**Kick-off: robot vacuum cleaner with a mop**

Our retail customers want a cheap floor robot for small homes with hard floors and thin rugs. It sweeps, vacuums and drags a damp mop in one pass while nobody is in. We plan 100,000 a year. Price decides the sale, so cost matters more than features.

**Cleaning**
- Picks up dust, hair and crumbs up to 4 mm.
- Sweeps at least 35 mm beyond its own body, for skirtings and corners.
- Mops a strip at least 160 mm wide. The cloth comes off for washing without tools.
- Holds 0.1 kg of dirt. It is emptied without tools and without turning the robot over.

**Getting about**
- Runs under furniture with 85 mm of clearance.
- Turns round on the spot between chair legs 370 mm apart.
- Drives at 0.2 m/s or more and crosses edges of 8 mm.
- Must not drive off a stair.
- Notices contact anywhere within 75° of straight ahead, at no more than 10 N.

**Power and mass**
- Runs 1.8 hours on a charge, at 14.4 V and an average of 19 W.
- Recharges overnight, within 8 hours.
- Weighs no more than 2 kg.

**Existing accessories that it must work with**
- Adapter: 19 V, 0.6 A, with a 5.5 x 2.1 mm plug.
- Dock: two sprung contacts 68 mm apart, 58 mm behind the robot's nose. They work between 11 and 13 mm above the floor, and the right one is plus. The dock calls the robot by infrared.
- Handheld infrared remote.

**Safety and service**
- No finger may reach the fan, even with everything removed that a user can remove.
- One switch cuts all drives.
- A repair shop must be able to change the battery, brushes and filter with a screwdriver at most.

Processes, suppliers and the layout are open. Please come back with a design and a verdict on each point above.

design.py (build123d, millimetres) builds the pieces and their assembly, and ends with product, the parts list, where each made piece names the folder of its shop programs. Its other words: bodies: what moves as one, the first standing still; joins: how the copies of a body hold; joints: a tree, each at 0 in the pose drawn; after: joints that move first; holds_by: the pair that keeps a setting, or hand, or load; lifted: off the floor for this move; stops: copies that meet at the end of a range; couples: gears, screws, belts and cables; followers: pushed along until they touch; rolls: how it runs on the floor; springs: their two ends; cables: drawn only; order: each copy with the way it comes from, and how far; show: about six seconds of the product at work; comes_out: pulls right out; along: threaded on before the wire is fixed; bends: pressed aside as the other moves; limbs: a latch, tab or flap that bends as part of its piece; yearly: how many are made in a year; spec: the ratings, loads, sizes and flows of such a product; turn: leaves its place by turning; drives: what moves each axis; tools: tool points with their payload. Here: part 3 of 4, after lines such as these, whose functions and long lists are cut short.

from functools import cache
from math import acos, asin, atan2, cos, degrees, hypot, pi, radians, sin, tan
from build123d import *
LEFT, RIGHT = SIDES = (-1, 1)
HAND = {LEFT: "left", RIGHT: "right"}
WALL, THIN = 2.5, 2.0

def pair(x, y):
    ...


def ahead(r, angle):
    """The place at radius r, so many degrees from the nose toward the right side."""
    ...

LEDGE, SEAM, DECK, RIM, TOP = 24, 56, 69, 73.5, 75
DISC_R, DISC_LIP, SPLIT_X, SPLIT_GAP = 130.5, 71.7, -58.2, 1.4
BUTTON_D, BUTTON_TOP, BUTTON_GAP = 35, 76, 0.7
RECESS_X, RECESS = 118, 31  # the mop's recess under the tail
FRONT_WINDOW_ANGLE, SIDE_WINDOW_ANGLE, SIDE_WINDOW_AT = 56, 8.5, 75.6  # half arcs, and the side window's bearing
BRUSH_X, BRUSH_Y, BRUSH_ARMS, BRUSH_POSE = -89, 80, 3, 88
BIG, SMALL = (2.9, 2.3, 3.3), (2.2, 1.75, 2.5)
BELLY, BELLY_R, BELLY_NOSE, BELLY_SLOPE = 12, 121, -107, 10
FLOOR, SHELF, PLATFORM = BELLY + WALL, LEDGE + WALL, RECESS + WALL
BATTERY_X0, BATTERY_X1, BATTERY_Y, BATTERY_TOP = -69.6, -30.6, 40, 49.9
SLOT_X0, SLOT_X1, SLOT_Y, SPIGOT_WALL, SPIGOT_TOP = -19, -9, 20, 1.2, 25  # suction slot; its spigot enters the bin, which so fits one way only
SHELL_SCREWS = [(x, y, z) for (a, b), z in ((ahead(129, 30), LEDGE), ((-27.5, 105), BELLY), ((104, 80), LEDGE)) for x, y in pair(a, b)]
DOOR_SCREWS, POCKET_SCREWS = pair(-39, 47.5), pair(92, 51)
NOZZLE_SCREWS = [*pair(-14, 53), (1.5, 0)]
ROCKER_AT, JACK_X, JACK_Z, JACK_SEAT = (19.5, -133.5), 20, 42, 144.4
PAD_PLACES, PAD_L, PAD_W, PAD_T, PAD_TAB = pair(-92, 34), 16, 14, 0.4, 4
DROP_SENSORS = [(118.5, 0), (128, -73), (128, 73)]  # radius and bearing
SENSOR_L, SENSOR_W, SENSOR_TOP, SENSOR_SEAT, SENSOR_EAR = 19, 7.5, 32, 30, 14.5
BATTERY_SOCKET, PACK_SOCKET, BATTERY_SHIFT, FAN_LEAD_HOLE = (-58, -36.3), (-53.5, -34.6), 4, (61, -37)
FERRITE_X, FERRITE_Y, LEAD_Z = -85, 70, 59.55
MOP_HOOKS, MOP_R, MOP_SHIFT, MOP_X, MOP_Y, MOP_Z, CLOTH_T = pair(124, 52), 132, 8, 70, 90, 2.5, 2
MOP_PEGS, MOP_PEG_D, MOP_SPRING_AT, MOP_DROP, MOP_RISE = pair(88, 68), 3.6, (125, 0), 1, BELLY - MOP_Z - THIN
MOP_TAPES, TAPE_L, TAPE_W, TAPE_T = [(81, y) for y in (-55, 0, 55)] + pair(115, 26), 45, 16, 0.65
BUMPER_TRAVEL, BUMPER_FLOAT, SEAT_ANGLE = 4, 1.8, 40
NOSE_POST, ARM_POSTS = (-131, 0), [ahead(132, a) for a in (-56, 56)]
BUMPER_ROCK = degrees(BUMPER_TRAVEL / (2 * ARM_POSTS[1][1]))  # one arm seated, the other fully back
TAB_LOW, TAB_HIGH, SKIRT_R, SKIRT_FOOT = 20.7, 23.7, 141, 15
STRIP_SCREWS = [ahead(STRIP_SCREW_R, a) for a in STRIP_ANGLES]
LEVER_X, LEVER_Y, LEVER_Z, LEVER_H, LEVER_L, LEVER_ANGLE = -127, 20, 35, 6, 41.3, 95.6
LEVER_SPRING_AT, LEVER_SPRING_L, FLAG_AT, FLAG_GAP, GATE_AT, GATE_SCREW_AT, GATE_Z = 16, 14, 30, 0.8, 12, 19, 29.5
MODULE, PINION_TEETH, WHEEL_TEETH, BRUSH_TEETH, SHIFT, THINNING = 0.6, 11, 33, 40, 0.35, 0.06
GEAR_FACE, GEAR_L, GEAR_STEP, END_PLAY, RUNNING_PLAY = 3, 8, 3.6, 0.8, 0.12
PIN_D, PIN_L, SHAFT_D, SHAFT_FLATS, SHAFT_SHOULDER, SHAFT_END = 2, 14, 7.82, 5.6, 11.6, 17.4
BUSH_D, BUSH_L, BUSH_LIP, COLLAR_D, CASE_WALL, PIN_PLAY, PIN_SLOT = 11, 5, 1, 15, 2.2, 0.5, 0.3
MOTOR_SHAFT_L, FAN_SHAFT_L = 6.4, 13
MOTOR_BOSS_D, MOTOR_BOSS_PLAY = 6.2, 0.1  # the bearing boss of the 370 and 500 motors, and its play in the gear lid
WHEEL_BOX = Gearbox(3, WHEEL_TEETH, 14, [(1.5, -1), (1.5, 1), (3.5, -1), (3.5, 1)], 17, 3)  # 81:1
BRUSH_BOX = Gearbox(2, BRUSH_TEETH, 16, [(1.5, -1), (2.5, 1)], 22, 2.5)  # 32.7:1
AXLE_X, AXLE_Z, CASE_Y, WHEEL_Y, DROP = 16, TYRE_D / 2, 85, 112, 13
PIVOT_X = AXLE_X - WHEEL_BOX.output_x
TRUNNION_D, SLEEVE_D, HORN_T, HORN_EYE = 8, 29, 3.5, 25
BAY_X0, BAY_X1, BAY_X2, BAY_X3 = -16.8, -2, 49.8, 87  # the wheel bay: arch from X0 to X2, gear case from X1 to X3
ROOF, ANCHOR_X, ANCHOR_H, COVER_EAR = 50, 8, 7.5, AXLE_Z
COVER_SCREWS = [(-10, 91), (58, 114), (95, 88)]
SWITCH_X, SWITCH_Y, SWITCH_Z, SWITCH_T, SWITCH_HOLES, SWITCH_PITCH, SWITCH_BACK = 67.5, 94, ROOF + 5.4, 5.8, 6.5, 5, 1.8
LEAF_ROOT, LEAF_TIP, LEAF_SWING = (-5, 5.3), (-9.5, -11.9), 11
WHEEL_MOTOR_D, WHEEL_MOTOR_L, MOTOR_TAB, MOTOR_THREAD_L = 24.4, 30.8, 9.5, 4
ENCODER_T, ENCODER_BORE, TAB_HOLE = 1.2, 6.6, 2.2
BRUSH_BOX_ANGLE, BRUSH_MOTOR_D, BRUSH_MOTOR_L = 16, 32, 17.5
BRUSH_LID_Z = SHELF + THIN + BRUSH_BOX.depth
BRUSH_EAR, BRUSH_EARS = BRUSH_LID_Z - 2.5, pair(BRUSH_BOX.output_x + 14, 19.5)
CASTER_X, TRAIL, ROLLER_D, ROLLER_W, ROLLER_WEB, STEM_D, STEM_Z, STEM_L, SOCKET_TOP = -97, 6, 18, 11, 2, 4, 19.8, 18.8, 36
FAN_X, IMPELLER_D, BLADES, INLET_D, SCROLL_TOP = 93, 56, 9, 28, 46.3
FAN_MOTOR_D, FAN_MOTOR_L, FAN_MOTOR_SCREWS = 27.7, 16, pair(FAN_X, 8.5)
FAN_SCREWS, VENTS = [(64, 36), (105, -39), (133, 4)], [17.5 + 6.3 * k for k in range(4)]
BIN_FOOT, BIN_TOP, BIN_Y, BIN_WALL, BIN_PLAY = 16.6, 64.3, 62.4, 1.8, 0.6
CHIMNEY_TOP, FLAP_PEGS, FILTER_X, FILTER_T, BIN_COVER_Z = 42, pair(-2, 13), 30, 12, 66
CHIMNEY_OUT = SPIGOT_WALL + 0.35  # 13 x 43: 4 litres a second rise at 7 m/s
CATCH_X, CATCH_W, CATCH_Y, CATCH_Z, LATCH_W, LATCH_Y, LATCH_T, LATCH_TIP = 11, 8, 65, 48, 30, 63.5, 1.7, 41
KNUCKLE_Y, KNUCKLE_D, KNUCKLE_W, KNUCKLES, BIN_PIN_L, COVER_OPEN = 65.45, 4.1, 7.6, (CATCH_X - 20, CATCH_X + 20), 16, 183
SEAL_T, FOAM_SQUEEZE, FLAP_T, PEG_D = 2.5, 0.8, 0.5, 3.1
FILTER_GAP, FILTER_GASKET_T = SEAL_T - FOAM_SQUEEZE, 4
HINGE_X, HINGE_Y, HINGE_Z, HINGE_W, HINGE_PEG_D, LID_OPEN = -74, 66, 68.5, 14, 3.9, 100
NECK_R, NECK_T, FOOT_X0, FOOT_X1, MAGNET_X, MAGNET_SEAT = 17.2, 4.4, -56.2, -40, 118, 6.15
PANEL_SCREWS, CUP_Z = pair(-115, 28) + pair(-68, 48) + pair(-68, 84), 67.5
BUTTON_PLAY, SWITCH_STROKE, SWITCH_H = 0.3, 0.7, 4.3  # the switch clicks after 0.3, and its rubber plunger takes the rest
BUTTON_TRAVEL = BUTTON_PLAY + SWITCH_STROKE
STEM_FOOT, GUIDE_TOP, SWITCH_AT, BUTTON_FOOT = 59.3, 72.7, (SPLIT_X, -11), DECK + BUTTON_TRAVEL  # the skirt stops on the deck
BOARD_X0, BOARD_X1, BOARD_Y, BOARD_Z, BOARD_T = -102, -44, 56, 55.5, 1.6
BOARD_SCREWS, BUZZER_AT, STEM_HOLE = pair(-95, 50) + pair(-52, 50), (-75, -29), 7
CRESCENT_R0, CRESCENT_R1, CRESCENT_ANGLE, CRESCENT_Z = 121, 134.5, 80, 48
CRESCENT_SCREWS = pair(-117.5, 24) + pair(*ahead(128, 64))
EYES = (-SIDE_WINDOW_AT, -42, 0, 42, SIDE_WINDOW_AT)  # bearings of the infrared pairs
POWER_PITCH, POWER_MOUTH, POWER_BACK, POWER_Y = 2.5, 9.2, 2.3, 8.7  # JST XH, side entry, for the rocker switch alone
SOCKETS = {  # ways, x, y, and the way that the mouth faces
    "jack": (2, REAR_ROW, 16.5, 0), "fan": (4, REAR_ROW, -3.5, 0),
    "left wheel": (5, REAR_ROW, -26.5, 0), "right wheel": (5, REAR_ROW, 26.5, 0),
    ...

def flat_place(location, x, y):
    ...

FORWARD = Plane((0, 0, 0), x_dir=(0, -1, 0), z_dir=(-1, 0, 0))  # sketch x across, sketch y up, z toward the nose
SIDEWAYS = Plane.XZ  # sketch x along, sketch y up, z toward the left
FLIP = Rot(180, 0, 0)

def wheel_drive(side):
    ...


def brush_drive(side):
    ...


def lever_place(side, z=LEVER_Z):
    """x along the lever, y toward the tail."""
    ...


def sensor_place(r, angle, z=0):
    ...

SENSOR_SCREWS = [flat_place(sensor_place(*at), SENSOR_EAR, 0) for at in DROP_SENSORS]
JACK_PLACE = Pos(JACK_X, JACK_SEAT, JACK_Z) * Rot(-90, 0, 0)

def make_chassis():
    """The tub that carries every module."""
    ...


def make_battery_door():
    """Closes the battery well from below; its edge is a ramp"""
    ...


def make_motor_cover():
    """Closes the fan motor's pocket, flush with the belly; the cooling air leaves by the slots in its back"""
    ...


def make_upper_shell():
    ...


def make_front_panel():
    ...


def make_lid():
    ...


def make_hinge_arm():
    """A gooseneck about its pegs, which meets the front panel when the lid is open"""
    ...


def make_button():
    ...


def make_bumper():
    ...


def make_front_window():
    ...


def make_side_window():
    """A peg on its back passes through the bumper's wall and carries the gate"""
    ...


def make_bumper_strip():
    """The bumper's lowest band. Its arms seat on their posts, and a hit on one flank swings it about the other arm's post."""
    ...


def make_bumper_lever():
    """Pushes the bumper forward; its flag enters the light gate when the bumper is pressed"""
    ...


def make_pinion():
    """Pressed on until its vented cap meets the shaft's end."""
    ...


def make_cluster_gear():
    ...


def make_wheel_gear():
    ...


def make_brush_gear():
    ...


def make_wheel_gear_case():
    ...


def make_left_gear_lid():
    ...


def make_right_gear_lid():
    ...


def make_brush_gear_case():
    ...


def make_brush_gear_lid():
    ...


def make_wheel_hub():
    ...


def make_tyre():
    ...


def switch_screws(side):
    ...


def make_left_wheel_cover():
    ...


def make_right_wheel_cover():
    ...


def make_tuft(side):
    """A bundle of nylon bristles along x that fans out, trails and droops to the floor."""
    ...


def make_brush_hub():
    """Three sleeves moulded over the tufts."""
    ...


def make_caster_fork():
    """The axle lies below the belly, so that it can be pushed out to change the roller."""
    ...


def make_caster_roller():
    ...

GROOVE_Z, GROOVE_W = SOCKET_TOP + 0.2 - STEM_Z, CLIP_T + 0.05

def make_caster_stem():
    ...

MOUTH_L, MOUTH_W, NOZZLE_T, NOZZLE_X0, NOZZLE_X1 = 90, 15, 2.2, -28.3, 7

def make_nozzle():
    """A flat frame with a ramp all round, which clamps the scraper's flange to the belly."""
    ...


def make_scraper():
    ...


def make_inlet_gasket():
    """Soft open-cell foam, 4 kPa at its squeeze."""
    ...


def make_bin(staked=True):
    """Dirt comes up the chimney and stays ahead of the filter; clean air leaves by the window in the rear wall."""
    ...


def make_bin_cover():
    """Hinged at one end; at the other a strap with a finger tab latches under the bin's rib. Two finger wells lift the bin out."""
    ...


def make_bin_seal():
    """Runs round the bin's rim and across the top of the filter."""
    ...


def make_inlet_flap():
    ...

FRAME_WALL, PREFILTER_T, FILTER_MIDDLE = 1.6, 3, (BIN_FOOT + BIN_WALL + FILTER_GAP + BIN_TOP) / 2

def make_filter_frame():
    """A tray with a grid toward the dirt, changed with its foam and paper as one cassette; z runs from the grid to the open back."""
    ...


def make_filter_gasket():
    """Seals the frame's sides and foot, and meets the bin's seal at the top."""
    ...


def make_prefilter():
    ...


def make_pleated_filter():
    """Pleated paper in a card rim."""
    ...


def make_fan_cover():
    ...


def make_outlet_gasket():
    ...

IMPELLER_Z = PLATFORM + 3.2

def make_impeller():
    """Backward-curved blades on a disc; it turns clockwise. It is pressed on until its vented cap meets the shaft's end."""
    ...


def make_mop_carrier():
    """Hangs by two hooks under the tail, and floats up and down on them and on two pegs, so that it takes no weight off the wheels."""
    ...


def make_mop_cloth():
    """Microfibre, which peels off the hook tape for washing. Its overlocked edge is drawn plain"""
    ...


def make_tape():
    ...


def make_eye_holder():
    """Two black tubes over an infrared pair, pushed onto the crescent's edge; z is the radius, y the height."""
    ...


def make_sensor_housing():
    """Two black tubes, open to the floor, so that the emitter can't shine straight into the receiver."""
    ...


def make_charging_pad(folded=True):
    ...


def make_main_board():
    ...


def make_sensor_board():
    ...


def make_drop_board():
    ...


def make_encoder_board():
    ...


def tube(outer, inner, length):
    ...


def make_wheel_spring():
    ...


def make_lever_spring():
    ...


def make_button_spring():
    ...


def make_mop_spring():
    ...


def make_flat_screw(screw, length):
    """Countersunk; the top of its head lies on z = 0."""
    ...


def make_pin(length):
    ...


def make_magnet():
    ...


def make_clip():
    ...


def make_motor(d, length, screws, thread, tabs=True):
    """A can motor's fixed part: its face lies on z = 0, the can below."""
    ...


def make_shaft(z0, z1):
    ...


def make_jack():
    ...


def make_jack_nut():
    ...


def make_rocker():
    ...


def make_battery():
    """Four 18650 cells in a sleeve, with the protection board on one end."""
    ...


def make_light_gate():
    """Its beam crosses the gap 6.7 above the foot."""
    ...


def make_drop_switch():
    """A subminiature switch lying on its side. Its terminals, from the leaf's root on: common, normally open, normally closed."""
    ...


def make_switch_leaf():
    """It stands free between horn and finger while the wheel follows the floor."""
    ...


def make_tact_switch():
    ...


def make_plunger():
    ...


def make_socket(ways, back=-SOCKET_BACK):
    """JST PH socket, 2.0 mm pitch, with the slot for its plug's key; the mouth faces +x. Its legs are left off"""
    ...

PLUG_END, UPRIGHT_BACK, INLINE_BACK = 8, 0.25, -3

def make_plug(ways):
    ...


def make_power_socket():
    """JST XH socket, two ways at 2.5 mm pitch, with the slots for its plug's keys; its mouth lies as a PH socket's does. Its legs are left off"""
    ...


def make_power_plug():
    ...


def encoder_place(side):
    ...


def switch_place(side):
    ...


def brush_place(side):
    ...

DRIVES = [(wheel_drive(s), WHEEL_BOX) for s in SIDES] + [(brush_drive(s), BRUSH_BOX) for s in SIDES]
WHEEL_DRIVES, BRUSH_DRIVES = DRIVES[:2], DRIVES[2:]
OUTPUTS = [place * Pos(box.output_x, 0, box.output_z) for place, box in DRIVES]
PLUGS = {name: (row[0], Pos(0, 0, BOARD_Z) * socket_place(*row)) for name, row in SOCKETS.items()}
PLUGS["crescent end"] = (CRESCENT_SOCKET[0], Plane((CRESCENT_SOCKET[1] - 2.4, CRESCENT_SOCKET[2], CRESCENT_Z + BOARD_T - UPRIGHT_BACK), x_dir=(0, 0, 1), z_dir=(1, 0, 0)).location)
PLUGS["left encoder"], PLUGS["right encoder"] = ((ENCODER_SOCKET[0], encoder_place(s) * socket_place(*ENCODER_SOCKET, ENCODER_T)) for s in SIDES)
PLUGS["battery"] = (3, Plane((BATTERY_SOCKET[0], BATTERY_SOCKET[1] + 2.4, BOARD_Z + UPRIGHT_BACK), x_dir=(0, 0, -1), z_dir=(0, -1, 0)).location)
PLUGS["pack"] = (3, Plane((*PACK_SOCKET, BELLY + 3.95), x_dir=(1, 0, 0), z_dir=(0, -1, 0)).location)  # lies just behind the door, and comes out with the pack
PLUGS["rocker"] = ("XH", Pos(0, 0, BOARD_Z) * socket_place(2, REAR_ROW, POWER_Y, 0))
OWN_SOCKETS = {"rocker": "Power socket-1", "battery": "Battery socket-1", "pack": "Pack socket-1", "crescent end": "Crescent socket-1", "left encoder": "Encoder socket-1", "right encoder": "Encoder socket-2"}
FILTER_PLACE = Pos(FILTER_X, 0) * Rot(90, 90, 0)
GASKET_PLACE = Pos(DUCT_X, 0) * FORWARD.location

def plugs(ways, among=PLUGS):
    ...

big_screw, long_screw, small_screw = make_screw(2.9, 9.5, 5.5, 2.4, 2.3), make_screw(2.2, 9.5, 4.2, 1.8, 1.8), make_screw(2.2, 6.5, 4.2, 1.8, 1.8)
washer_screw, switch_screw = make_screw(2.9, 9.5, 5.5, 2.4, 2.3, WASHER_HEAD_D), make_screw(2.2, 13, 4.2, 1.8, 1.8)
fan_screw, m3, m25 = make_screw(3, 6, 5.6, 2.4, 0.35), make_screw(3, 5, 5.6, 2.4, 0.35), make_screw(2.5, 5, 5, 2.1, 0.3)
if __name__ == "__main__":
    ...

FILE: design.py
    side_window, hinge_arm, magnet, lever, gate = make_side_window(), make_hinge_arm(), make_magnet(), make_bumper_lever(), make_light_gate()
    wheel_case, brush_case, brush_lid = make_wheel_gear_case(), make_brush_gear_case(), make_brush_gear_lid()
    pinion, cluster, wheel_gear, brush_gear = make_pinion(), make_cluster_gear(), make_wheel_gear(), make_brush_gear()
    pin, bush, hub, tyre, brush_hub = make_pin(PIN_L), tube(BUSH_D, 8, BUSH_L), make_wheel_hub(), make_tyre(), make_brush_hub()
    wheel_motor, wheel_shaft = make_motor(WHEEL_MOTOR_D, WHEEL_MOTOR_L, WHEEL_BOX.motor_screws, 3), make_shaft(-WHEEL_MOTOR_L - 5.5, MOTOR_SHAFT_L)
    brush_motor, brush_shaft = make_motor(BRUSH_MOTOR_D, BRUSH_MOTOR_L, BRUSH_BOX.motor_screws, 2.5), make_shaft(-BRUSH_MOTOR_L - 1.5, MOTOR_SHAFT_L)
    encoder, magnet_ring, drop_switch, leaf, ferrite = make_encoder_board(), tube(16, 2.05, 2.5), make_drop_switch(), make_switch_leaf(), tube(9, 4, 5)
    wheel_spring, lever_spring, housing, drop_board, charging_pad = make_wheel_spring(), make_lever_spring(), make_sensor_housing(), make_drop_board(), make_charging_pad()
    door_screw, nozzle_screw, bin_pin, tape, eye_holder = make_flat_screw(BIG, 9.5), make_flat_screw(SMALL, 6.5), make_pin(BIN_PIN_L), make_tape(), make_eye_holder()
    tufts = {side: make_tuft(side) for side in SIDES}
    socket, plug = ({ways: make(ways) for ways in (2, 3, 4, 5, 8)} for make in (make_socket, make_plug))
    here = Location()
    assembly = Compound(children=[
        here * make_chassis(),  # Chassis-1
        here * make_upper_shell(),  # Upper shell-1
        *[Pos(x, y, SEAM - WALL) * FLIP * big_screw for x, y, _ in SHELL_SCREWS],  # Shell screw
        here * make_front_panel(),  # Front panel-1
        *[Pos(*at, CUP_Z - THIN) * FLIP * small_screw for at in PANEL_SCREWS],  # Panel screw
        here * make_lid(),  # Lid-1
        *[Pos(HINGE_X, s * HINGE_Y, HINGE_Z) * SIDEWAYS.location * hinge_arm for s in SIDES],  # Hinge arm
        *[Pos(MAGNET_X, 0, z) * magnet for z in (DECK - 3, DECK + 0.2)],  # Magnet
        Pos(SPLIT_X, 0) * make_button(),  # Button-1
        Pos(SPLIT_X, 0, DECK) * make_button_spring(),  # Button spring-1
        Pos(SPLIT_X, 0, STEM_FOOT) * FLIP * washer_screw,  # Button screw-1
        here * make_bumper(),  # Bumper-1
        here * make_front_window(),  # Front window-1
        *[Rot(0, 0, -s * SIDE_WINDOW_AT) * side_window for s in SIDES],  # Side window
        here * make_bumper_strip(),  # Bumper strip-1
        *[Pos(*at, TAB_LOW) * FLIP * long_screw for at in STRIP_SCREWS],  # Strip screw

        *[Pos(*at, TAB_LOW - 0.3) * FLIP * washer_screw for at in (NOSE_POST, *ARM_POSTS)],  # Tab screw
        *[lever_place(s) * lever for s in SIDES],  # Bumper lever
        *[Pos(LEVER_X, s * LEVER_Y, LEVER_Z + LEVER_H / 2 + 0.3) * washer_screw for s in SIDES],  # Lever screw
        *[lever_place(s) * Pos(LEVER_SPRING_AT, 1.5) * Rot(-90, 0, 0) * lever_spring for s in SIDES],  # Lever spring
        *[Pos(*flat_place(lever_place(s), FLAG_AT, GATE_AT), GATE_Z) * Rot(0, 0, s * (LEVER_ANGLE - 90) - 90) * gate for s in SIDES],  # Light gate
        *[Pos(*flat_place(lever_place(s), FLAG_AT, GATE_SCREW_AT), GATE_Z + 2) * small_screw for s in SIDES],  # Gate screw
        *[place * wheel_case for place, _ in WHEEL_DRIVES],  # Wheel gear case
        wheel_drive(LEFT) * make_left_gear_lid(),  # Left gear lid-1
        wheel_drive(RIGHT) * make_right_gear_lid(),  # Right gear lid-1
        *[place * brush_case for place, _ in BRUSH_DRIVES],  # Brush gear case
        *[place * brush_lid for place, _ in BRUSH_DRIVES],  # Brush gear lid
        *[place * Pos(*at, -THIN) * FLIP * small_screw for place, box in DRIVES for at in box.screws],  # Case screw
        *[place * Pos(0, 0, -THIN) * wheel_motor for place, _ in WHEEL_DRIVES],  # Wheel motor
        *[place * Pos(0, 0, -THIN) * wheel_shaft for place, _ in WHEEL_DRIVES],  # Wheel motor shaft
        *[place * Pos(*at) * m3 for place, box in WHEEL_DRIVES for at in box.motor_screws],  # Wheel motor screw
        *[place * Pos(0, 0, -THIN) * brush_motor for place, _ in BRUSH_DRIVES],  # Brush motor
        *[place * Pos(0, 0, -THIN) * brush_shaft for place, _ in BRUSH_DRIVES],  # Brush motor shaft
        *[place * Pos(*at) * m25 for place, box in BRUSH_DRIVES for at in box.motor_screws],  # Brush motor screw
        *[place * Pos(0, 0, END_PLAY - 0.4) * pinion for place, _ in DRIVES],  # Pinion
        *[place * Pos(box.clusters[0][0], 0, box.clusters[0][1]) * cluster for place, box in DRIVES],  # Nylon gear
        *[place * Pos(box.clusters[2][0], 0, box.clusters[2][1]) * cluster for place, box in WHEEL_DRIVES],  # Reinforced gear
        *[place * Pos(box.clusters[1][0], 0, box.clusters[1][1]) * cluster for place, box in DRIVES],  # Acetal gear
        *[place * Pos(x, 0, z) * pin for place, box in DRIVES for x, z in box.pins],  # Gear pin
        *[place * Pos(box.output_x, 0, box.output_pin_z) * pin for place, box in DRIVES],  # Output pin
        *[place * Pos(box.output_x, 0, box.depth) * bush for place, box in DRIVES],  # Bush
        *[place * wheel_gear for place in OUTPUTS[:2]],  # Wheel gear
        *[place * Rot(0, 0, s * (BRUSH_BOX_ANGLE - BRUSH_POSE)) * brush_gear for s, place in zip(SIDES, OUTPUTS[2:])],  # Brush gear
        *[place * hub for place in OUTPUTS[:2]],  # Wheel hub
        *[place * tyre for place in OUTPUTS[:2]],  # Tyre
        *[place * Pos(0, 0, SHAFT_END + THIN) * big_screw for place in OUTPUTS],  # Hub screw
        *[encoder_place(s) * encoder for s in SIDES],  # Encoder board
        *[encoder_place(s) * Pos(0, 0, ENCODER_T + 1.8) * magnet_ring for s in SIDES],  # Encoder magnet
        here * make_left_wheel_cover(),  # Left wheel cover-1
        here * make_right_wheel_cover(),  # Right wheel cover-1
        *[Pos(x, s * y, COVER_EAR + 3) * big_screw for s in SIDES for x, y in COVER_SCREWS],  # Cover screw
        *[Pos(ANCHOR_X + 2, s * (CASE_Y - HORN_T / 2), AXLE_Z + HORN_EYE - 1.8) * Rot(0, 90, 0) * wheel_spring for s in SIDES],  # Wheel spring
        *[switch_place(s) * drop_switch for s in SIDES],  # Drop switch
        *[switch_place(s) * leaf for s in SIDES],  # Switch leaf
        *[Pos(*at, SWITCH_Z + SWITCH_T) * switch_screw for s in SIDES for at in switch_screws(s)],  # Switch screw
        *[Pos(*flat_place(place, *at), BRUSH_LID_Z) * big_screw for place, _ in BRUSH_DRIVES for at in BRUSH_EARS],  # Brush drive screw
        *[brush_place(s) * brush_hub for s in SIDES],  # Brush hub
        *[brush_place(LEFT) * Rot(0, 0, 360 / BRUSH_ARMS * k) * tufts[LEFT] for k in range(BRUSH_ARMS)],  # Left tuft
        *[brush_place(RIGHT) * Rot(0, 0, 360 / BRUSH_ARMS * k) * tufts[RIGHT] for k in range(BRUSH_ARMS)],  # Right tuft
        Pos(CASTER_X, 0) * make_caster_fork(),  # Caster fork-1
        Pos(CASTER_X, 0, STEM_Z) * make_caster_stem(),  # Caster stem-1
        Pos(CASTER_X, 0, STEM_Z + GROOVE_Z) * make_clip(),  # Caster clip-1
        Pos(CASTER_X + TRAIL, 0, ROLLER_D / 2) * SIDEWAYS.location * make_caster_roller(),  # Caster roller-1
        Pos(CASTER_X + TRAIL, 8, ROLLER_D / 2) * SIDEWAYS.location * make_pin(16),  # Caster axle-1
        Pos(FAN_X, 0, RECESS) * make_motor(FAN_MOTOR_D, FAN_MOTOR_L, pair(0, FAN_MOTOR_SCREWS[1][1]), 3, False),  # Fan motor-1
        Pos(FAN_X, 0, RECESS) * make_shaft(-FAN_MOTOR_L - 1.5, FAN_SHAFT_L),  # Fan motor shaft-1
        *[Pos(*at, PLATFORM) * fan_screw for at in FAN_MOTOR_SCREWS],  # Fan motor screw
        Pos(FAN_X, 0, IMPELLER_Z) * make_impeller(),  # Impeller-1
        here * make_fan_cover(),  # Fan cover-1
        *[Pos(*at, SCROLL_TOP + THIN) * big_screw for at in FAN_SCREWS],  # Fan cover screw
        GASKET_PLACE * make_outlet_gasket(),  # Outlet gasket-1
        here * make_motor_cover(),  # Motor cover-1
        here * make_battery_door(),  # Battery door-1
        *[Pos(*at, z) * FLIP * door_screw for places, z in ((DOOR_SCREWS, BELLY - THIN), (POCKET_SCREWS, BELLY)) for at in places],  # Door screw
        Pos((BATTERY_X0 + BATTERY_X1) / 2, BATTERY_SHIFT, BELLY + 0.05) * make_battery(),  # Battery-1
        here * make_nozzle(),  # Nozzle-1
        here * make_scraper(),  # Scraper-1
        *[Pos(*at, BELLY - NOZZLE_T) * FLIP * nozzle_screw for at in NOZZLE_SCREWS],  # Nozzle screw
        Pos(0, 0, FLOOR) * make_inlet_gasket(),  # Inlet gasket-1
        here * make_bin(),  # Bin-1
        here * make_bin_cover(),  # Bin cover-1
        *[Pos(x - BIN_PIN_L / 2, KNUCKLE_Y, BIN_TOP) * Rot(0, 90, 0) * bin_pin for x in KNUCKLES],  # Bin pin
        Pos(0, 0, BIN_COVER_Z - SEAL_T) * make_bin_seal(),  # Bin seal-1
        here * make_inlet_flap(),  # Inlet flap-1
        FILTER_PLACE * make_filter_frame(),  # Filter frame-1
        FILTER_PLACE * Pos(0, 0, (FILTER_T - FILTER_GASKET_T) / 2) * make_filter_gasket(),  # Filter gasket-1
        FILTER_PLACE * Pos(0, 0, FRAME_WALL) * make_prefilter(),  # Prefilter-1
        FILTER_PLACE * Pos(0, 0, FRAME_WALL + PREFILTER_T) * make_pleated_filter(),  # Pleated filter-1
        here * make_mop_carrier(),  # Mop carrier-1
        here * make_mop_cloth(),  # Mop cloth-1
        *[Pos(*at, CLOTH_T) * tape for at in MOP_TAPES],  # Loop tape
        *[Pos(*at, CLOTH_T + TAPE_T) * tape for at in MOP_TAPES],  # Hook tape
        Pos(*MOP_SPRING_AT, MOP_Z + THIN) * make_mop_spring(),  # Mop spring-1
        *[sensor_place(*at) * housing for at in DROP_SENSORS],  # Sensor housing
        *[sensor_place(*at, SENSOR_SEAT + 1) * FLIP * drop_board for at in DROP_SENSORS],  # Drop board
        *[Pos(*at, SENSOR_TOP) * small_screw for at in SENSOR_SCREWS],  # Sensor screw
        *[Pos(*at, BELLY) * charging_pad for at in PAD_PLACES],  # Charging pad
        Pos(*ROCKER_AT, LEDGE) * FLIP * make_rocker(),  # Rocker switch-1
        JACK_PLACE * make_jack(),  # Jack-1
        JACK_PLACE * Pos(0, 0, -6.71) * make_jack_nut(),  # Jack nut-1
        Pos(0, 0, CRESCENT_Z) * make_sensor_board(),  # Sensor board-1
        *[Rot(0, 0, -angle) * FORWARD.location * eye_holder for angle in EYES],  # Eye holder
        Pos(0, 0, BOARD_Z) * make_main_board(),  # Main board-1
        *[Pos(*at, z + BOARD_T) * big_screw for places, z in ((CRESCENT_SCREWS, CRESCENT_Z), (BOARD_SCREWS, BOARD_Z)) for at in places],  # Board screw
        Pos(*SWITCH_AT, BOARD_Z + BOARD_T) * make_tact_switch(),  # Button switch-1
        Pos(*SWITCH_AT, BOARD_Z + BOARD_T) * make_plunger(),  # Switch plunger-1
        *[Pos(FERRITE_X, s * FERRITE_Y + 2.5, LEAD_Z) * SIDEWAYS.location * ferrite for s in SIDES],  # Ferrite ring
        *[place * socket[2] for place in plugs(2, SOCKETS)],  # Socket PH2
        *[place * socket[3] for place in plugs(3, SOCKETS)],  # Socket PH3
        *[place * socket[4] for place in plugs(4, SOCKETS)],  # Socket PH4
        *[place * socket[5] for place in plugs(5, SOCKETS)],  # Socket PH5
        *[place * socket[8] for place in plugs(8, SOCKETS)],  # Socket PH8
        PLUGS["rocker"][1] * make_power_socket(),  # Power socket-1
        PLUGS["rocker"][1] * make_power_plug(),  # Power plug-1
        PLUGS["battery"][1] * make_socket(3, UPRIGHT_BACK),  # Battery socket-1
        PLUGS["pack"][1] * make_socket(3, INLINE_BACK),  # Pack socket-1
        PLUGS["crescent end"][1] * make_socket(8, UPRIGHT_BACK),  # Crescent socket-1
        *[PLUGS[f"{HAND[s]} encoder"][1] * socket[5] for s in SIDES],  # Encoder socket
        *[place * plug[2] for place in plugs(2)],  # Plug PH2
        *[place * plug[3] for place in plugs(3)],  # Plug PH3
        *[place * plug[4] for place in plugs(4)],  # Plug PH4
        *[place * plug[5] for place in plugs(5)],  # Plug PH5
        *[place * plug[8] for place in plugs(8)],  # Plug PH8
    ])


# ---------------------------------------------------------------- the product

UP, DOWN = [0, 0, 1], [0, 0, -1]
BLACK, INNER, GLOSS = "#333438 plastic", "#26272a plastic", "#2a292f plastic"


def made(name, material, finish, **more):
    return {name: {"folder": name.lower().replace(" ", "_"), "material": material, "finish": finish, **more}}


def bought(what, *names, **more):
    return {name: {"bought": what, **more} for name in names}


def copies(name, first, last=None):
    return [f"{name}-{k}" for k in range(first, (last or first) + 1)]


def connector(name, kind="Socket"):
    if kind == "Socket" and name in OWN_SOCKETS:
        return OWN_SOCKETS[name]
    if name == "rocker":
        return "Power plug-1"
    ways = PLUGS[name][0]
    return f"{kind} PH{ways}-{[n for n in PLUGS if PLUGS[n][0] == ways].index(name) + 1}"


def point(place, x=0, y=0, z=0):
    return [round(v, 3) for v in (place * Pos(x, y, z)).position]


def way(place, x=0, y=0, z=0):
    return [round(b - a, 3) for a, b in zip(point(place), point(place, x, y, z))]


def put(names, direction=None, travel=None):
    step = {"put": [names] if isinstance(names, str) else names}
    return {**step, "from": list(direction), "travel": travel} if direction else step


def group(name, *steps):
    return {"group": name, "steps": list(steps)}


def face_threads(places, d, pitch):
    return [{"male": False, "d": d, "pitch": pitch, "from": [x, y, 0], "to": [x, y, -MOTOR_THREAD_L]} for x, y in places]


bodies, joints, couples, followers, joins, drives, stops, springs, gearboxes = {"frame": ["Chassis-1"]}, [], [], [], [], [], [], [], []

# The four gear drives: left and right wheel, left and right brush
for k, (place, box) in enumerate(DRIVES):
    side, wheel, n, s = SIDES[k % 2], box is WHEEL_BOX, k + 1, k % 2 + 1
    kind, hand = ("Wheel" if wheel else "Brush"), HAND[side]
    name, carrier = f"{hand} {kind.lower()}", (f"{hand} arm" if wheel else "frame")
    out, back = way(place, z=1), way(place, z=-1)
    case, lid = f"{kind} gear case-{s}", (f"{hand.title()} gear lid-1" if wheel else f"Brush gear lid-{s}")
    motor, shaft, output = f"{kind} motor-{s}", f"{kind} motor shaft-{s}", f"{kind} gear-{s}"
    train = [f"Pinion-{n}", f"Nylon gear-{n}", f"Acetal gear-{n}", *([f"Reinforced gear-{s}"] if wheel else []), output]
    pins = copies("Gear pin", *((3 * s - 2, 3 * s) if wheel else (5 + 2 * s, 6 + 2 * s)))
    case_screws = copies("Case screw", *((4 * s - 3, 4 * s) if wheel else (7 + 2 * s, 8 + 2 * s)))
    motor_screws = copies(f"{kind} motor screw", 2 * s - 1, 2 * s)
    stages = [f"{name} rotor", *(f"{name} gear {i + 1}" for i in range(len(box.clusters))), name]
    axis = [0, -1, 0] if wheel else [0, 0, side]  # a positive turn drives forward and sweeps inward
    for stage, gear, x in zip(stages, train, [0, *(x for x, _ in box.clusters), box.output_x]):
        bodies[stage] = [gear]
        joints.append({"name": stage, "type": "hinge", "on": carrier, "moves": stage, "at": point(place, x, 0, box.depth / 2), "axis": axis})
    for i in range(len(train) - 1, 0, -1):
        teeth = box.teeth if train[i] == output else WHEEL_TEETH
        couples.append({"follows": stages[i - 1], "drive": stages[i], "ratio": -teeth / PINION_TEETH, "between": [train[i - 1], train[i]]})
    bodies[stages[0]].append(shaft)
    bodies[name].append(f"Hub screw-{n}")
    joins += [[train[0], shaft, "press"], [f"Bush-{n}", case, "press"], [f"Output pin-{n}", lid, "press"], *([pin, case, "press"] for pin in pins)]
    motor_steps = [put(lid), put([motor, shaft], back, 20), put(motor_screws, out, 20), put(train[0], out, 15), put(f"Output pin-{n}", out, 20)]
    steps = [put(case), put(f"Bush-{n}", back, 25), put(pins, back, 25), *(put(gear, back, 30) for gear in train[:0:-1]), put(f"@{name} motor", back, 25), put(case_screws, back, 45)]
    if wheel:
        encoder, magnet, socket = f"Encoder board-{s}", f"Encoder magnet-{s}", connector(f"{hand} encoder")
        bodies[carrier] = [case, lid, motor, f"Bush-{n}", f"Output pin-{n}", *pins, *case_screws, *motor_screws, encoder, socket, connector(f"{hand} encoder", "Plug")]
        bodies[stages[0]].append(magnet)
        bodies[name] += [f"Wheel hub-{s}", f"Tyre-{s}"]
        joins += [[encoder, motor, "solder"], [magnet, shaft, "glue"], [f"Tyre-{s}", f"Wheel hub-{s}", "press"]]
        gearboxes += [group(f"{hand} encoder", put(encoder), put(socket, back, 10)), group(f"{hand} tyre", put(f"Wheel hub-{s}"), put(f"Tyre-{s}", out, 20))]
        motor_steps += [put(f"@{hand} encoder", back, 12), put(magnet, back, 10)]
        steps += [put(f"@{hand} tyre", out, 15), put(f"Hub screw-{n}", out, 20)]
        joints.insert(0, {"name": f"{hand} suspension", "type": "hinge", "on": "frame", "moves": carrier, "at": point(place), "axis": [0, -1, 0], "range": [0, DROP], "lifted": True})
        bodies[f"{hand} leaf"] = [f"Switch leaf-{s}"]
        joints.append({"name": f"{hand} leaf", "type": "hinge", "on": "frame", "moves": f"{hand} leaf", "at": point(switch_place(side), *LEAF_ROOT), "axis": [0, 0, -side], "range": [0, LEAF_SWING]})
        followers.append({"joint": f"{hand} leaf", "between": [f"Switch leaf-{s}", lid], "toward": -1})
        cover, eye = f"{hand.title()} wheel cover-1", [side * (CASE_Y - HORN_T / 2), AXLE_Z + HORN_EYE - 1.8]
        stops += [{"joint": f"{hand} suspension", "at": 0, "between": [case, cover]}, {"joint": f"{hand} suspension", "at": DROP, "between": [lid, cover]}]
        springs.append({"copy": f"Wheel spring-{s}", "from": ["frame", [ANCHOR_X + 2, *eye]], "to": [carrier, [PIVOT_X - 4, *eye]]})
        drives.append({"joint": name, "by": [motor, shaft], "rated": 0.2, "peak": 0.3, "speed": 480})  # 3.9 mN m x 81 x 0.65, at 6500 rpm / 81; peak at the 0.43 A limit
    else:
        tufts = copies(f"{hand.title()} tuft", 1, BRUSH_ARMS)
        bodies[name] += [f"Brush hub-{s}", *tufts]
        joins += [[f"Brush hub-{s}", tuft, "overmould"] for tuft in tufts]
        drives.append({"joint": name, "by": [motor, shaft], "rated": 0.055, "peak": 0.15, "speed": 990})  # 2.4 mN m x 32.7 x 0.72, at 5400 rpm / 32.7
    gearboxes += [group(f"{name} motor", *motor_steps), group(f"{name} drive", *steps)]

for s, side in enumerate(SIDES, 1):
    lever, place = f"{HAND[side]} lever", lever_place(side)
    bodies[lever] = [f"Bumper lever-{s}"]
    joints.append({"name": lever, "type": "hinge", "on": "frame", "moves": lever, "at": point(place), "axis": [0, 0, -side], "range": [-2, 7]})
    followers.append({"joint": lever, "between": [f"Bumper lever-{s}", "Bumper-1"], "toward": -1})
    springs.append({"copy": f"Lever spring-{s}", "from": [lever, point(place, LEVER_SPRING_AT, 1.5)], "to": ["frame", point(place, LEVER_SPRING_AT, 1.5 + LEVER_SPRING_L)]})

HOOK_TAPES, LOOP_TAPES = (copies(name, 1, len(MOP_TAPES)) for name in ("Hook tape", "Loop tape"))
bodies.update({
    "fan": ["Fan motor shaft-1", "Impeller-1"],
    "caster": ["Caster fork-1", "Caster stem-1", "Caster clip-1", "Caster axle-1"],
    "caster roller": ["Caster roller-1"],
    "bumper": ["Bumper-1", "Bumper strip-1", "Front window-1", *copies("Side window", 1, 2), *copies("Strip screw", 1, 4)],
    "lid": ["Lid-1", *copies("Hinge arm", 1, 2), "Magnet-2"],
    "button": ["Button-1", "Button screw-1"],
    "plunger": ["Switch plunger-1"],
    "bin": ["Bin-1", *copies("Bin pin", 1, 2), "Inlet flap-1", "Filter frame-1", "Filter gasket-1", "Prefilter-1", "Pleated filter-1"],
    "bin cover": ["Bin cover-1", "Bin seal-1"],
    "mop": ["Mop carrier-1", "Mop cloth-1", *HOOK_TAPES, *LOOP_TAPES],
})
MAIN_SOCKETS = [connector(name) for name in (*SOCKETS, "rocker")]


def plug_end(name, out=0, across=0):
    return point(PLUGS[name][1], PLUG_END + out, across, 2.45)


def lead(d, colour, *corners, end="frame"):
    """A cable of straight runs and round bends; its far end lies on the body end."""
    corners = [Vector(corner) for corner in corners]
    runs = [(b - a).normalized() for a, b in zip(corners, corners[1:])]
    stations = [(corners[0], runs[0])]
    for corner, before, after in zip(corners[1:], runs, runs[1:]):
        reach = 3.2 * d * tan(radians(before.get_angle(after)) / 2)
        stations += [(corner - before * reach, before), (corner + after * reach, after)]
    stations = [a for a, b in zip(stations[1:], stations) if min((a[0] - b[0]).length, (a[0] - corners[-1]).length) > 0.5]
    through = [["frame", corners[0], runs[0]], *(["frame", *station] for station in stations), [end, corners[-1], runs[-1]]]
    return {"d": d, "finish": f"{colour} rubber", "through": [[body, *([round(v, 2) for v in vector] for vector in vectors)] for body, *vectors in through]}


def from_plug(name, out, across=0):
    return plug_end(name, 0, across), plug_end(name, out, across)


# The harness: 24 AWG for power, 28 AWG for signals. The cores of a wheel, gate or drop sensor lead are drawn as one cable
front_sensor = sensor_place(*DROP_SENSORS[0])
cables = [lead(1.6, "black", *from_plug("front drop sensor", 8), point(front_sensor, 7.3, 0, 40), point(front_sensor, 7.3, 0, SENSOR_SEAT + 1))]
for k, colour in enumerate(("red", "orange", "yellow", "green", "blue", "grey", "white", "black")):
    across = 2 * k - 7  # pin 1 to pin 1, in an arch
    cables.append(lead(1, colour, *from_plug("crescent", 3, across), (-111.5, plug_end("crescent", 0, across)[1], 64.8), *from_plug("crescent end", 7.45, across)[::-1]))
for k, colour in enumerate(("red", "white", "black"), -1):
    (x, y, _), end, lane = plug_end("battery", 0, 2 * k), point(PLUGS["pack"][1], INLINE_BACK, 2 * k, 2.45), 5.7 - 1.4 * k
    cables.append(lead(1.3, colour, *from_plug("battery", 5, 2 * k), (x + 10, y, 35), (end[0] - lane, end[1], 26 - k), (end[0] - lane, *end[1:]), end))
    x, y, _ = plug_end("pack", lane, 2 * k)
    cables.append(lead(1.3, colour, *from_plug("pack", lane, 2 * k), (x, y, 36), (x, BATTERY_SHIFT - 37, 41)))
for k, (colour, across) in enumerate((("blue", -3), ("red", -1), ("black", 3)), -1):
    (x, y), lane, z = FAN_LEAD_HOLE, 1.3 * k, 21 - 1.4 * k
    cables.append(lead(1.2, colour, *from_plug("fan", 7 + lane, across), (-35.5 + lane, -16, 62.5), (-35.5 + lane, -73 + lane, 62.5), (58 - lane, -73 + lane, 62.5),
                       (x - lane, y, 60), (x - lane, y, z), (FAN_X - 9.1, -10.5, z)))
for k, colour in zip(SIDES, ("red", "black")):
    lane, terminal, tab = -35 + 0.8 * k, (ROCKER_AT[0] + 3.5 * k, ROCKER_AT[1]), PAD_PLACES[k < 0]  # the right pad is plus
    cables += [
        lead(1.2, colour, *from_plug("rocker", 7 + 0.8 * k, k * POWER_PITCH / 2), (lane, -5, 65), (lane, -74, 65), (lane + 16, -90 + 0.6 * k, 63), (lane + 16, -128 + 0.8 * k, 54),
             (*terminal, 50 + k), (*terminal, LEDGE + 17.1)),
        lead(1.2, colour, *from_plug("jack", 7 - 0.8 * k, k), (-70 - lane, 28, 64), (-70 - lane, 72, 64), (-54 - lane, 90, 63), (-54 - lane, 125.5 + 0.8 * k, 50),
             point(JACK_PLACE, -2 * k, 0, 0.8 * k - 18.5), point(JACK_PLACE, -2 * k, 0, -13)),
        lead(1.2, colour, *from_plug("pads", 5, k), (-108, 14.5 - k, 40), (*tab, 39), (*tab, BELLY)),
    ]
for side in SIDES:
    hand, y = HAND[side], lambda value: side * value
    sensor, back = sensor_place(*DROP_SENSORS[1 + (side == RIGHT)]), -THIN - BRUSH_MOTOR_L - 0.9
    motor = lambda x, v: point(brush_drive(side), x, y(v), back)
    cables += [
        lead(2.4, "black", *from_plug(f"{hand} wheel", 8.3), (-34, y(75), 58), (PIVOT_X, y(75), 58), *from_plug(f"{hand} encoder", 9)[::-1], end=f"{hand} arm"),
        lead(1.6, "black", *from_plug(f"{hand} gate", 6), (-107.5, y(46), 36), (*flat_place(lever_place(side), FLAG_AT - 4.4, GATE_AT + 3), 36)),
        lead(1.6, "black", *from_plug(f"{hand} drop sensor", 7), (-104, y(40), 48), (-102.6, y(56), 46.7), (-70, y(98), 47), (-60, y(121), 40),
             point(sensor, -7.3, 0, 39), point(sensor, -7.3, 0, SENSOR_SEAT + 1)),
    ]
    for k, colour in zip(SIDES, ("red", "black")):
        lane, trough, terminal = y(77.6 + 0.6 * k), (y(SWITCH_Y + 0.7 * k), SWITCH_Z + SWITCH_T / 2), k * SWITCH_PITCH  # common and normally closed: a broken lead reads as a dropped wheel
        cables += [
            lead(1, "yellow", *from_plug(f"{hand} drop switch", 4.6 - 0.6 * k, 1 + y(k)), (-37.6 - 0.6 * k, lane, 60.5), (-24 - 0.3 * k, lane, 60.5),
                 (BAY_X1 - 0.3 * k, *trough), (SWITCH_X - 20, *trough), point(switch_place(side), 10, terminal), point(switch_place(side), 5, terminal)),
            lead(1.2, colour, *from_plug(f"{hand} brush", 20.5 - 1.5 * k, y(-0.7 * k)), motor(-21, 6 + k), motor(k * MOTOR_TAB, 6 + k), motor(k * MOTOR_TAB, 1)),
        ]

product = {
    "name": "Robot vacuum cleaner, 300 mm, with two side brushes and a mop",
    "yearly": 100000,
    "pieces": {
        **{k: v for name in ("Chassis", "Upper shell", "Front panel", "Lid", "Hinge arm", "Bumper", "Bumper strip", "Battery door", "Motor cover", "Nozzle", "Mop carrier")
           for k, v in made(name, "ABS", BLACK).items()},
        **{k: v for name in ("Wheel gear case", "Left gear lid", "Right gear lid", "Brush gear case", "Brush gear lid", "Left wheel cover", "Right wheel cover", "Wheel hub", "Fan cover")
           for k, v in made(name, "ABS", INNER).items()},
        **made("Button", "ABS", "#d4d6d8 paint"),
        **made("Front window", "PC", GLOSS), **made("Side window", "PC", GLOSS),  # an infrared-passing grade
        **made("Bumper lever", "acetal (POM)", INNER), **made("Caster fork", "acetal (POM)", INNER),  # carbon black, so that the lever's flag stops infrared
        **made("Pinion", "acetal (POM)", "white plastic"), **made("Acetal gear", "acetal (POM)", "white plastic"), **made("Wheel gear", "acetal (POM)", "white plastic"),
        **made("Nylon gear", "PA6", "#e6dfc4 plastic"), **made("Brush gear", "PA6", "#e6dfc4 plastic"), **made("Caster roller", "PA6", "#8a8c90 plastic"),
        **made("Reinforced gear", "PA6-GF30", "#2b2b2d plastic"),
        **made("Tyre", "rubber NR", "black rubber"), **made("Scraper", "rubber EPDM", "#55575a rubber"), **made("Brush hub", "TPU", "#f2d313 plastic"),
        **made("Caster stem", "cold-heading steel C10C", "zinc steel"), **made("Charging pad", "brass C260", "nickel", set=True),
        **made("Impeller", "PA6", "#e6dfc4 plastic"), **made("Sensor housing", "ABS", INNER), **made("Eye holder", "ABS", INNER),
        # The clear pieces are of the transparent grade, MABS
        **made("Bin", "ABS", "clear", set=True), **made("Bin cover", "ABS", "clear"), **made("Filter frame", "ABS", "#7d9aa6 plastic"),
        **made("Inlet gasket", "foam", "#1c1c1c foam"), **made("Outlet gasket", "foam", "#1c1c1c foam"), **made("Bin seal", "foam", "#1c1c1c foam"), **made("Prefilter", "foam", "#e8e8e4 foam"),
        **made("Filter gasket", "foam", "#1c1c1c foam"), **made("Inlet flap", "silicone", "#d9d9d4 rubber"), **made("Mop cloth", "fabric", "#8fb4e3 fabric"),
        **made("Wheel spring", "spring steel", "steel"), **made("Lever spring", "spring steel", "steel"), **made("Button spring", "spring steel", "steel"), **made("Mop spring", "stainless steel 304", "steel"),
        **{k: v for name in ("Main board", "Sensor board", "Drop board", "Encoder board") for k, v in made(name, "FR4", "#1d6b3a plastic").items()},
        **bought("TAPPING 2.9x9.5", "Shell screw", "Hub screw", "Cover screw", "Brush drive screw", "Fan cover screw", "Board screw"),
        **bought("TAPPING 2.2x6.5", "Panel screw", "Gate screw", "Case screw", "Sensor screw"), **bought("TAPPING 2.2x9.5", "Strip screw"), **bought("TAPPING 2.2x13", "Switch screw"),
        **bought("washer-head tapping screw 2.9x9.5, head 10", "Button screw", "Tab screw", "Lever screw", material="steel", finish="zinc steel", grams=1.1,
                 threads=[{"male": True, "d": 2.9, "pitch": -1.3, "from": [0, 0, 0], "to": [0, 0, -9.5]}]),
        **bought("countersunk tapping screw ISO 7050, 2.9x9.5", "Door screw", material="steel", finish="zinc steel", grams=0.5,
                 threads=[{"male": True, "d": 2.9, "pitch": -1.1, "from": [0, 0, -1.5], "to": [0, 0, -9.5]}]),
        **bought("countersunk tapping screw ISO 7050, 2.2x6.5", "Nozzle screw", material="steel", finish="zinc steel", grams=0.2,
                 threads=[{"male": True, "d": 2.2, "pitch": -0.8, "from": [0, 0, -1], "to": [0, 0, -6.5]}]),
        **bought("ISO7045 M3x5", "Wheel motor screw"), **bought("ISO7045 M3x6", "Fan motor screw"), **bought("ISO7045 M2.5x5", "Brush motor screw"),  # with a locking patch
        # The knurls of the pins and of the motors' shafts, 2.2 across and 3 long, are drawn smooth
        **bought("steel pin 2 x 14, one end knurled", "Gear pin", "Output pin", material="steel", finish="steel", grams=0.35),
        **bought("steel pin 2 x 16, one end knurled", "Caster axle", "Bin pin", material="steel", finish="steel", grams=0.4),
        **bought("DIN6799 3.2", "Caster clip"), **bought("MAGNET 6x3", "Magnet"),
        **bought("SWITCH rocker", "Rocker switch"), **bought("JACK 5.5x2.1", "Jack"), **bought("ISO4035 M8x1", "Jack nut"),
        **bought("sintered bronze bush 8x11x5, oiled", "Bush", material="sintered bronze", finish="bronze", grams=1.5),
        **bought(f"DC motor 370, 12 V 3 W, 6500 rpm, 3.9 mN m, plastic end cap, {MOTOR_BOSS_D} boss, knurled shaft", "Wheel motor", material="steel", finish="zinc steel", grams=52, threads=face_threads(WHEEL_BOX.motor_screws, 3, 0.5)),
        **bought(f"DC motor 370, 12 V 3 W, 6500 rpm, 3.9 mN m, plastic end cap, {MOTOR_BOSS_D} boss, knurled shaft", "Wheel motor shaft", material="steel", finish="steel", grams=1),
        **bought(f"DC motor 500, 12 V 2 W, 5400 rpm, 2.4 mN m, {MOTOR_BOSS_D} boss, knurled shaft", "Brush motor", material="steel", finish="zinc steel", grams=36, threads=face_threads(BRUSH_BOX.motor_screws, 2.5, 0.45)),
        **bought(f"DC motor 500, 12 V 2 W, 5400 rpm, 2.4 mN m, {MOTOR_BOSS_D} boss, knurled shaft", "Brush motor shaft", material="steel", finish="steel", grams=0.6),

        **bought("brushless fan motor with driver, 14.4 V 10 W, 20000 rpm, knurled shaft", "Fan motor", material="steel", finish="zinc steel", grams=47, threads=face_threads(pair(0, FAN_MOTOR_SCREWS[1][1]), 3, 0.5)),
        **bought("brushless fan motor with driver, 14.4 V 10 W, 20000 rpm, knurled shaft", "Fan motor shaft", material="steel", finish="steel", grams=0.8),
        **bought("six-pole encoder magnet disc 16 x 2.5", "Encoder magnet", material="bonded ferrite", finish="#3a3a3a plastic", grams=1.8),
        **bought("ferrite ring 9 x 4 x 5", "Ferrite ring", material="ferrite", finish="#2f6b4a paint", grams=1.3),
        **bought("Li-ion battery pack, four 18650 cells, 14.4 V 2600 mAh, with protection board and thermistor", "Battery", material="cells", finish="#2a6fd0 plastic", grams=200),
        **bought("subminiature microswitch with long leaf, 30 V 0.1 A", "Drop switch", material="PBT", finish="black plastic", grams=0.6),
        **bought("subminiature microswitch with long leaf, 30 V 0.1 A", "Switch leaf", material="stainless steel", finish="steel", grams=0.1),
        **bought("slotted infrared light gate, 5 mm gap, 3.3 V, with lead", "Light gate", material="PC", finish="black plastic", grams=0.9),
        **bought("tact switch 6 x 6 x 4.3 with overtravel, 12 V 50 mA", "Button switch", material="PA66", finish="black plastic", grams=0.2),
        **bought("tact switch 6 x 6 x 4.3 with overtravel, 12 V 50 mA", "Switch plunger", material="PA66", finish="black plastic", grams=0.02),
        **bought("pleated paper filter element 115 x 41 x 7", "Pleated filter", material="paper", finish="#f4f2ea paper", grams=4),
        # A tuft's filaments are drawn as nine solid strands
        **bought("nylon bristle tuft, 0.2 mm filaments", "Left tuft", "Right tuft", material="nylon bristles", finish="#1d1d20 plastic", grams=0.5, flexible=True),
        **bought("hook-and-loop tape 16 x 45", "Hook tape", "Loop tape", material="nylon", finish="#1d1d20 fabric", grams=0.2),
        **{name: {"bought": f"JST PH {what}, 2 A", "material": "PA66", "finish": "#efeadb plastic", "grams": grams} for name, what, grams in (
            ("Battery socket", "3-way top-entry socket", 0.3), ("Pack socket", "3-way in-line socket", 0.4), ("Crescent socket", "8-way top-entry socket", 0.8),
            ("Encoder socket", "5-way surface-mount side-entry socket", 0.6))},
        **bought("JST XH 2-way side-entry socket, 3 A", "Power socket", material="PA66", finish="#efeadb plastic", grams=0.4),
        **bought("JST XH 2-way crimp plug, 3 A", "Power plug", material="PA66", finish="#efeadb plastic", grams=0.3),
        **{f"{kind} PH{ways}": {"bought": f"JST PH {ways}-way {what}, 2 A", "material": "PA66", "finish": "#efeadb plastic", "grams": round(0.12 * ways, 2)}
           for kind, what in (("Socket", "side-entry socket"), ("Plug", "crimp plug")) for ways in (2, 3, 4, 5, 8)},
    },
    "bodies": bodies,
    "joins": joins + [
        ["Hinge arm-1", "Lid-1", "weld"], ["Hinge arm-2", "Lid-1", "weld"], ["Magnet-1", "Upper shell-1", "glue"], ["Magnet-2", "Lid-1", "glue"],
        *([window, "Bumper-1", "glue"] for window in ("Front window-1", "Side window-1", "Side window-2")),
        ["Caster stem-1", "Caster fork-1", "press"], ["Caster axle-1", "Caster fork-1", "press"], ["Caster clip-1", "Caster stem-1", "snap"],
        ["Impeller-1", "Fan motor shaft-1", "press"], ["Outlet gasket-1", "Fan cover-1", "glue"], ["Inlet gasket-1", "Chassis-1", "glue"],
        *([pin, "Bin-1", "press"] for pin in copies("Bin pin", 1, 2)), ["Bin seal-1", "Bin cover-1", "glue"], ["Bin-1", "Inlet flap-1", "stake"], ["Filter gasket-1", "Filter frame-1", "glue"], ["Pleated filter-1", "Filter frame-1", "glue"],
        ["Rocker switch-1", "Chassis-1", "snap"], ["Pack socket-1", "Battery door-1", "rests"],
        *([tape, "Mop carrier-1", "glue"] for tape in HOOK_TAPES), *([tape, "Mop cloth-1", "sew"] for tape in LOOP_TAPES),
        *([holder, "Sensor board-1", "glue"] for holder in copies("Eye holder", 1, len(EYES))),
        *([f"Drop board-{k}", f"Sensor housing-{k}", "glue"] for k in (1, 2, 3)),
        *([pad_copy, "Chassis-1", "stake"] for pad_copy in copies("Charging pad", 1, 2)),
        *([socket, "Main board-1", "solder"] for socket in [*MAIN_SOCKETS, "Battery socket-1", "Button switch-1"]), [connector("crescent end"), "Sensor board-1", "solder"],
        [connector("left encoder"), "Encoder board-1", "solder"], [connector("right encoder"), "Encoder board-2", "solder"],
        *([connector(name, "Plug"), connector(name), "press"] for name in PLUGS),  # held by their friction lock, and pulled by hand
    ],
    "joints": joints + [
        {"name": "fan", "type": "hinge", "on": "frame", "moves": "fan", "at": [FAN_X, 0, RECESS], "axis": DOWN},
        {"name": "caster", "type": "hinge", "on": "frame", "moves": "caster", "at": [CASTER_X, 0, 30], "axis": UP},
        {"name": "caster roller", "type": "hinge", "on": "caster", "moves": "caster roller", "at": [CASTER_X + TRAIL, 0, ROLLER_D / 2], "axis": [0, -1, 0]},
        # A hit trips a gate after 1.1 head-on, or 1.8 at the near arm from the side; the bumper's float across its slots is left out of the joint
        {"name": "bumper", "type": "turn-slide", "on": "frame", "moves": "bumper", "at": [ARM_POSTS[0][0], 0, TAB_LOW + 1], "axis": [1, 0, 0], "about": UP,
         "range": {"slide": [0, BUMPER_TRAVEL], "turn": [-BUMPER_ROCK, BUMPER_ROCK]}, "after": {"bumper.slide": BUMPER_TRAVEL / 2}},
        # The magnets hold the lid shut, and open it leans past its centre on the stop; the bin is held by its gaskets and the lid's ribs
        {"name": "lid", "type": "hinge", "on": "frame", "moves": "lid", "at": [HINGE_X, 0, HINGE_Z], "axis": [0, -1, 0], "range": [0, LID_OPEN], "holds_by": "hand"},
        {"name": "button", "type": "slide", "on": "frame", "moves": "button", "at": [SPLIT_X, 0, DECK], "axis": DOWN, "range": [0, BUTTON_TRAVEL]},
        {"name": "plunger", "type": "slide", "on": "frame", "moves": "plunger", "at": [*SWITCH_AT, BOARD_Z + BOARD_T + 3], "axis": DOWN, "range": [0, SWITCH_STROKE]},
        {"name": "bin", "type": "slide", "on": "frame", "moves": "bin", "at": [CATCH_X, 0, BIN_FOOT], "axis": UP, "range": [0, 62], "comes_out": True, "after": {"lid": LID_OPEN}, "holds_by": "hand"},
        {"name": "bin cover", "type": "hinge", "on": "bin", "moves": "bin cover", "at": [CATCH_X, KNUCKLE_Y, BIN_TOP], "axis": [-1, 0, 0], "range": [0, COVER_OPEN],
         "after": {"lid": LID_OPEN, "bin": 62, "latch": 5}, "holds_by": ["latch", "Bin-1"]},
        {"name": "mop", "type": "slide", "on": "frame", "moves": "mop", "at": [MOP_X + 35, 0, BELLY], "axis": UP, "range": [-MOP_DROP, MOP_RISE], "lifted": True},
    ],
    "couples": couples,
    "followers": followers + [{"joint": "plunger", "between": ["Switch plunger-1", "Button-1"], "toward": -1}],
    "stops": stops + [
        {"joint": "lid", "at": 0, "between": ["Lid-1", "Upper shell-1"]}, {"joint": "lid", "at": LID_OPEN, "between": ["Hinge arm-1", "Front panel-1"]},
        {"joint": "button", "at": 0, "between": ["Button screw-1", "Upper shell-1"]}, {"joint": "button", "at": BUTTON_TRAVEL, "between": ["Button-1", "Upper shell-1"]},
        {"joint": "bumper.slide", "at": 0, "between": ["Bumper strip-1", "Chassis-1"]}, {"joint": "bumper.slide", "at": BUMPER_TRAVEL, "between": ["Bumper strip-1", "Chassis-1"]},
        {"joint": "bin", "at": 0, "between": ["Bin-1", "Chassis-1"]}, {"joint": "bin cover", "at": COVER_OPEN, "between": ["Bin cover-1", "Bin-1"]},
        {"joint": "mop", "at": -MOP_DROP, "between": ["left hook", "Chassis-1"]}, {"joint": "mop", "at": MOP_RISE, "between": ["Mop carrier-1", "Chassis-1"]},
    ],
    "springs": springs + [
        {"copy": "Button spring-1", "from": ["frame", [SPLIT_X, 0, DECK]], "to": ["button", [SPLIT_X, 0, BUTTON_TOP - THIN]]},
        {"copy": "Mop spring-1", "from": ["mop", [*MOP_SPRING_AT, MOP_Z + THIN]], "to": ["frame", [*MOP_SPRING_AT, RECESS]]},
    ],
    "limbs": [
        {"name": "flap", "of": "Inlet flap-1", "box": [[SLOT_X0 - 5, -40, CHIMNEY_TOP - 1], [SLOT_X1 + CHIMNEY_OUT, 40, CHIMNEY_TOP + 2]],
         "at": [SLOT_X1 + CHIMNEY_OUT, 0, CHIMNEY_TOP + 0.25], "axis": [0, 1, 0], "range": [0, 60]},
        {"name": "latch", "of": "Bin cover-1", "box": [[CATCH_X - LATCH_W, -70, LATCH_TIP - 1], [CATCH_X + LATCH_W, 0.1 - LATCH_Y, BIN_COVER_Z - 0.5]],
         "at": [CATCH_X, -LATCH_Y - LATCH_T, BIN_COVER_Z - 0.5], "axis": [-1, 0, 0], "range": [0, 5], "after": {"lid": LID_OPEN, "bin": 62}},
        *({"name": f"{HAND[side]} hook", "of": "Mop carrier-1", "box": [[x - 5, y - 4.5, MOP_Z + THIN + 0.5], [x + 5, y + 4.5, PLATFORM + 8]],
           "at": [x, y, MOP_Z + THIN + 0.5], "axis": [side, 0, 0], "range": [0, 2.8]} for side, (x, y) in zip(SIDES, MOP_HOOKS)),
    ],
    "bends": [[f"{hand} tuft-{k + 1}", "Caster roller-1"] for hand in ("Left", "Right") for k in range(BRUSH_ARMS)],
    "rolls": {"along": [-1, 0, 0], "wheels": [["left wheel", "Tyre-1"], ["right wheel", "Tyre-2"], ["caster roller", "Caster roller-1"]]},
    "drives": drives + [{"joint": "fan", "by": ["Fan motor-1", "Fan motor shaft-1"], "rated": 0.0033, "peak": 0.005, "speed": 120000}],
    "tools": [{"on": "Bin-1", "at": [CATCH_X, 0, 35], "payload_kg": 0.1}],
    # Rails: PACK 14.4 V from the battery, through a slow 2 A fuse and the rocker switch, which cuts every drive, to VM. 19 V, 0.6 A from the pads or the jack to the
    # charger, a CN3704, which by itself revives a flat pack, holds 0.5 A and 16.8 V, watches the thermistor and ends the charge. 3.3 V, 0.5 A from the converter on the
    # main board, which diodes feed from VM, pads or jack. BEAM, 3.3 V and 0.2 A in pulses, lights the drop sensors and the gates, so that daylight is measured and taken off.
    # The 12 V motors are pulsed from VM.
    # Wheel motors: a DRV8871 each (limited to 0.43 A), by the "wheel" leads, which also carry the encoders' 3.3 V and count. Brush motors: an AO3400 and a diode each,
    # shut off when a shunt reports a stall, by the "brush" leads. Fan: its own driver, by the "fan" lead (VM, return, PWM; 0.7 A). There are no brakes.
    # Controller inputs: "gate" (bumper), "drop switch" (wheels), "drop sensor" (floor), "crescent" (obstacles, dock, remote) and the button, which halts the robot.
    "cables": cables,
    "order": [
        *gearboxes,
        *(group(f"drop sensor {k}", put(f"Sensor housing-{k}"), put(f"Drop board-{k}", UP, 8)) for k in (1, 2, 3)),
        group("caster", put("Caster fork-1"), put("Caster stem-1", DOWN, 35), put("Caster roller-1", DOWN, 20), put("Caster axle-1", [0, 1, 0], 20)),
        group("fan cover", put("Fan cover-1"), put("Outlet gasket-1", [-1, 0, 0], 10)),
        group("sensor board", put("Sensor board-1"), put(connector("crescent end"), UP, 10),
              *(put(f"Eye holder-{k}", [*ahead(1, angle), 0], 12) for k, angle in enumerate(EYES, 1))),
        group("main board", put("Main board-1"), put(MAIN_SOCKETS, UP, 10), put("Battery socket-1", DOWN, 10), put(["Button switch-1", "Switch plunger-1"], UP, 10),
              put(connector("battery", "Plug"), DOWN, 6)),
        group("pack lead", put("Pack socket-1"), put(connector("pack", "Plug"), [1, 0, 0], 6)),
        group("filter", put("Filter frame-1"), put("Prefilter-1", [1, 0, 0], 15), put("Pleated filter-1", [1, 0, 0], 15), put("Filter gasket-1", DOWN, 50)),
        group("bin cover", put("Bin cover-1"), put("Bin seal-1", DOWN, 20)),
        group("bin", put("Bin-1"), put("Inlet flap-1", UP, 30), put("@filter", UP, 50), put("@bin cover", UP, 30), put("Bin pin-1", [-1, 0, 0], 20), put("Bin pin-2", [1, 0, 0], 20)),
        group("lid", put("Lid-1"), put(copies("Hinge arm", 1, 2), DOWN, 10), put("Magnet-2", DOWN, 10)),
        group("top", put("Upper shell-1"), put("Magnet-1", UP, 10), put("Button spring-1", UP, 10), put("Button-1", UP, 15), put("Button screw-1", DOWN, 20),
              put("@lid", UP, 30), put("Front panel-1", UP, 15), put(copies("Panel screw", 1, len(PANEL_SCREWS)), DOWN, 20)),
        group("bumper", put("Bumper-1"), put("Front window-1", [-1, 0, 0], 10), *(put(f"Side window-{s}", [*ahead(1, side * SIDE_WINDOW_AT), 0], 10) for s, side in enumerate(SIDES, 1))),
        # The tufts are laid in the hub's mould, not pushed in afterwards
        *(group(f"{HAND[side]} brush", put(f"Brush hub-{s}"), *(put(f"{HAND[side].title()} tuft-{k + 1}", way(brush_place(side) * Rot(0, 0, 360 / BRUSH_ARMS * k), x=1), 20) for k in range(BRUSH_ARMS)))
          for s, side in enumerate(SIDES, 1)),
        group("mop", put("Mop carrier-1"), *(put(list(both), DOWN, 10) for both in zip(HOOK_TAPES, LOOP_TAPES)), put("Mop cloth-1", DOWN, 10), put("Mop spring-1", UP, 15)),
        put("Chassis-1"),
        put(copies("Charging pad", 1, 2), DOWN, 10),
        *(put(f"@drop sensor {k}", UP, 40) for k in (1, 2, 3)), put(copies("Sensor screw", 1, 3), UP, 40),
        put("Rocker switch-1", DOWN, 22), put("Jack nut-1", UP, 30), put("Jack-1", way(JACK_PLACE, z=1), 18),
        put("@caster", DOWN, 30), put("Caster clip-1", [-1, 0, 0], 8),
        put("Scraper-1", DOWN, 12), put("Nozzle-1", DOWN, 15), put(copies("Nozzle screw", 1, 3), DOWN, 15), put("Inlet gasket-1", UP, 50),
        put("@left brush drive", UP, 50), put("@right brush drive", UP, 50), put(copies("Brush drive screw", 1, 4), UP, 40),
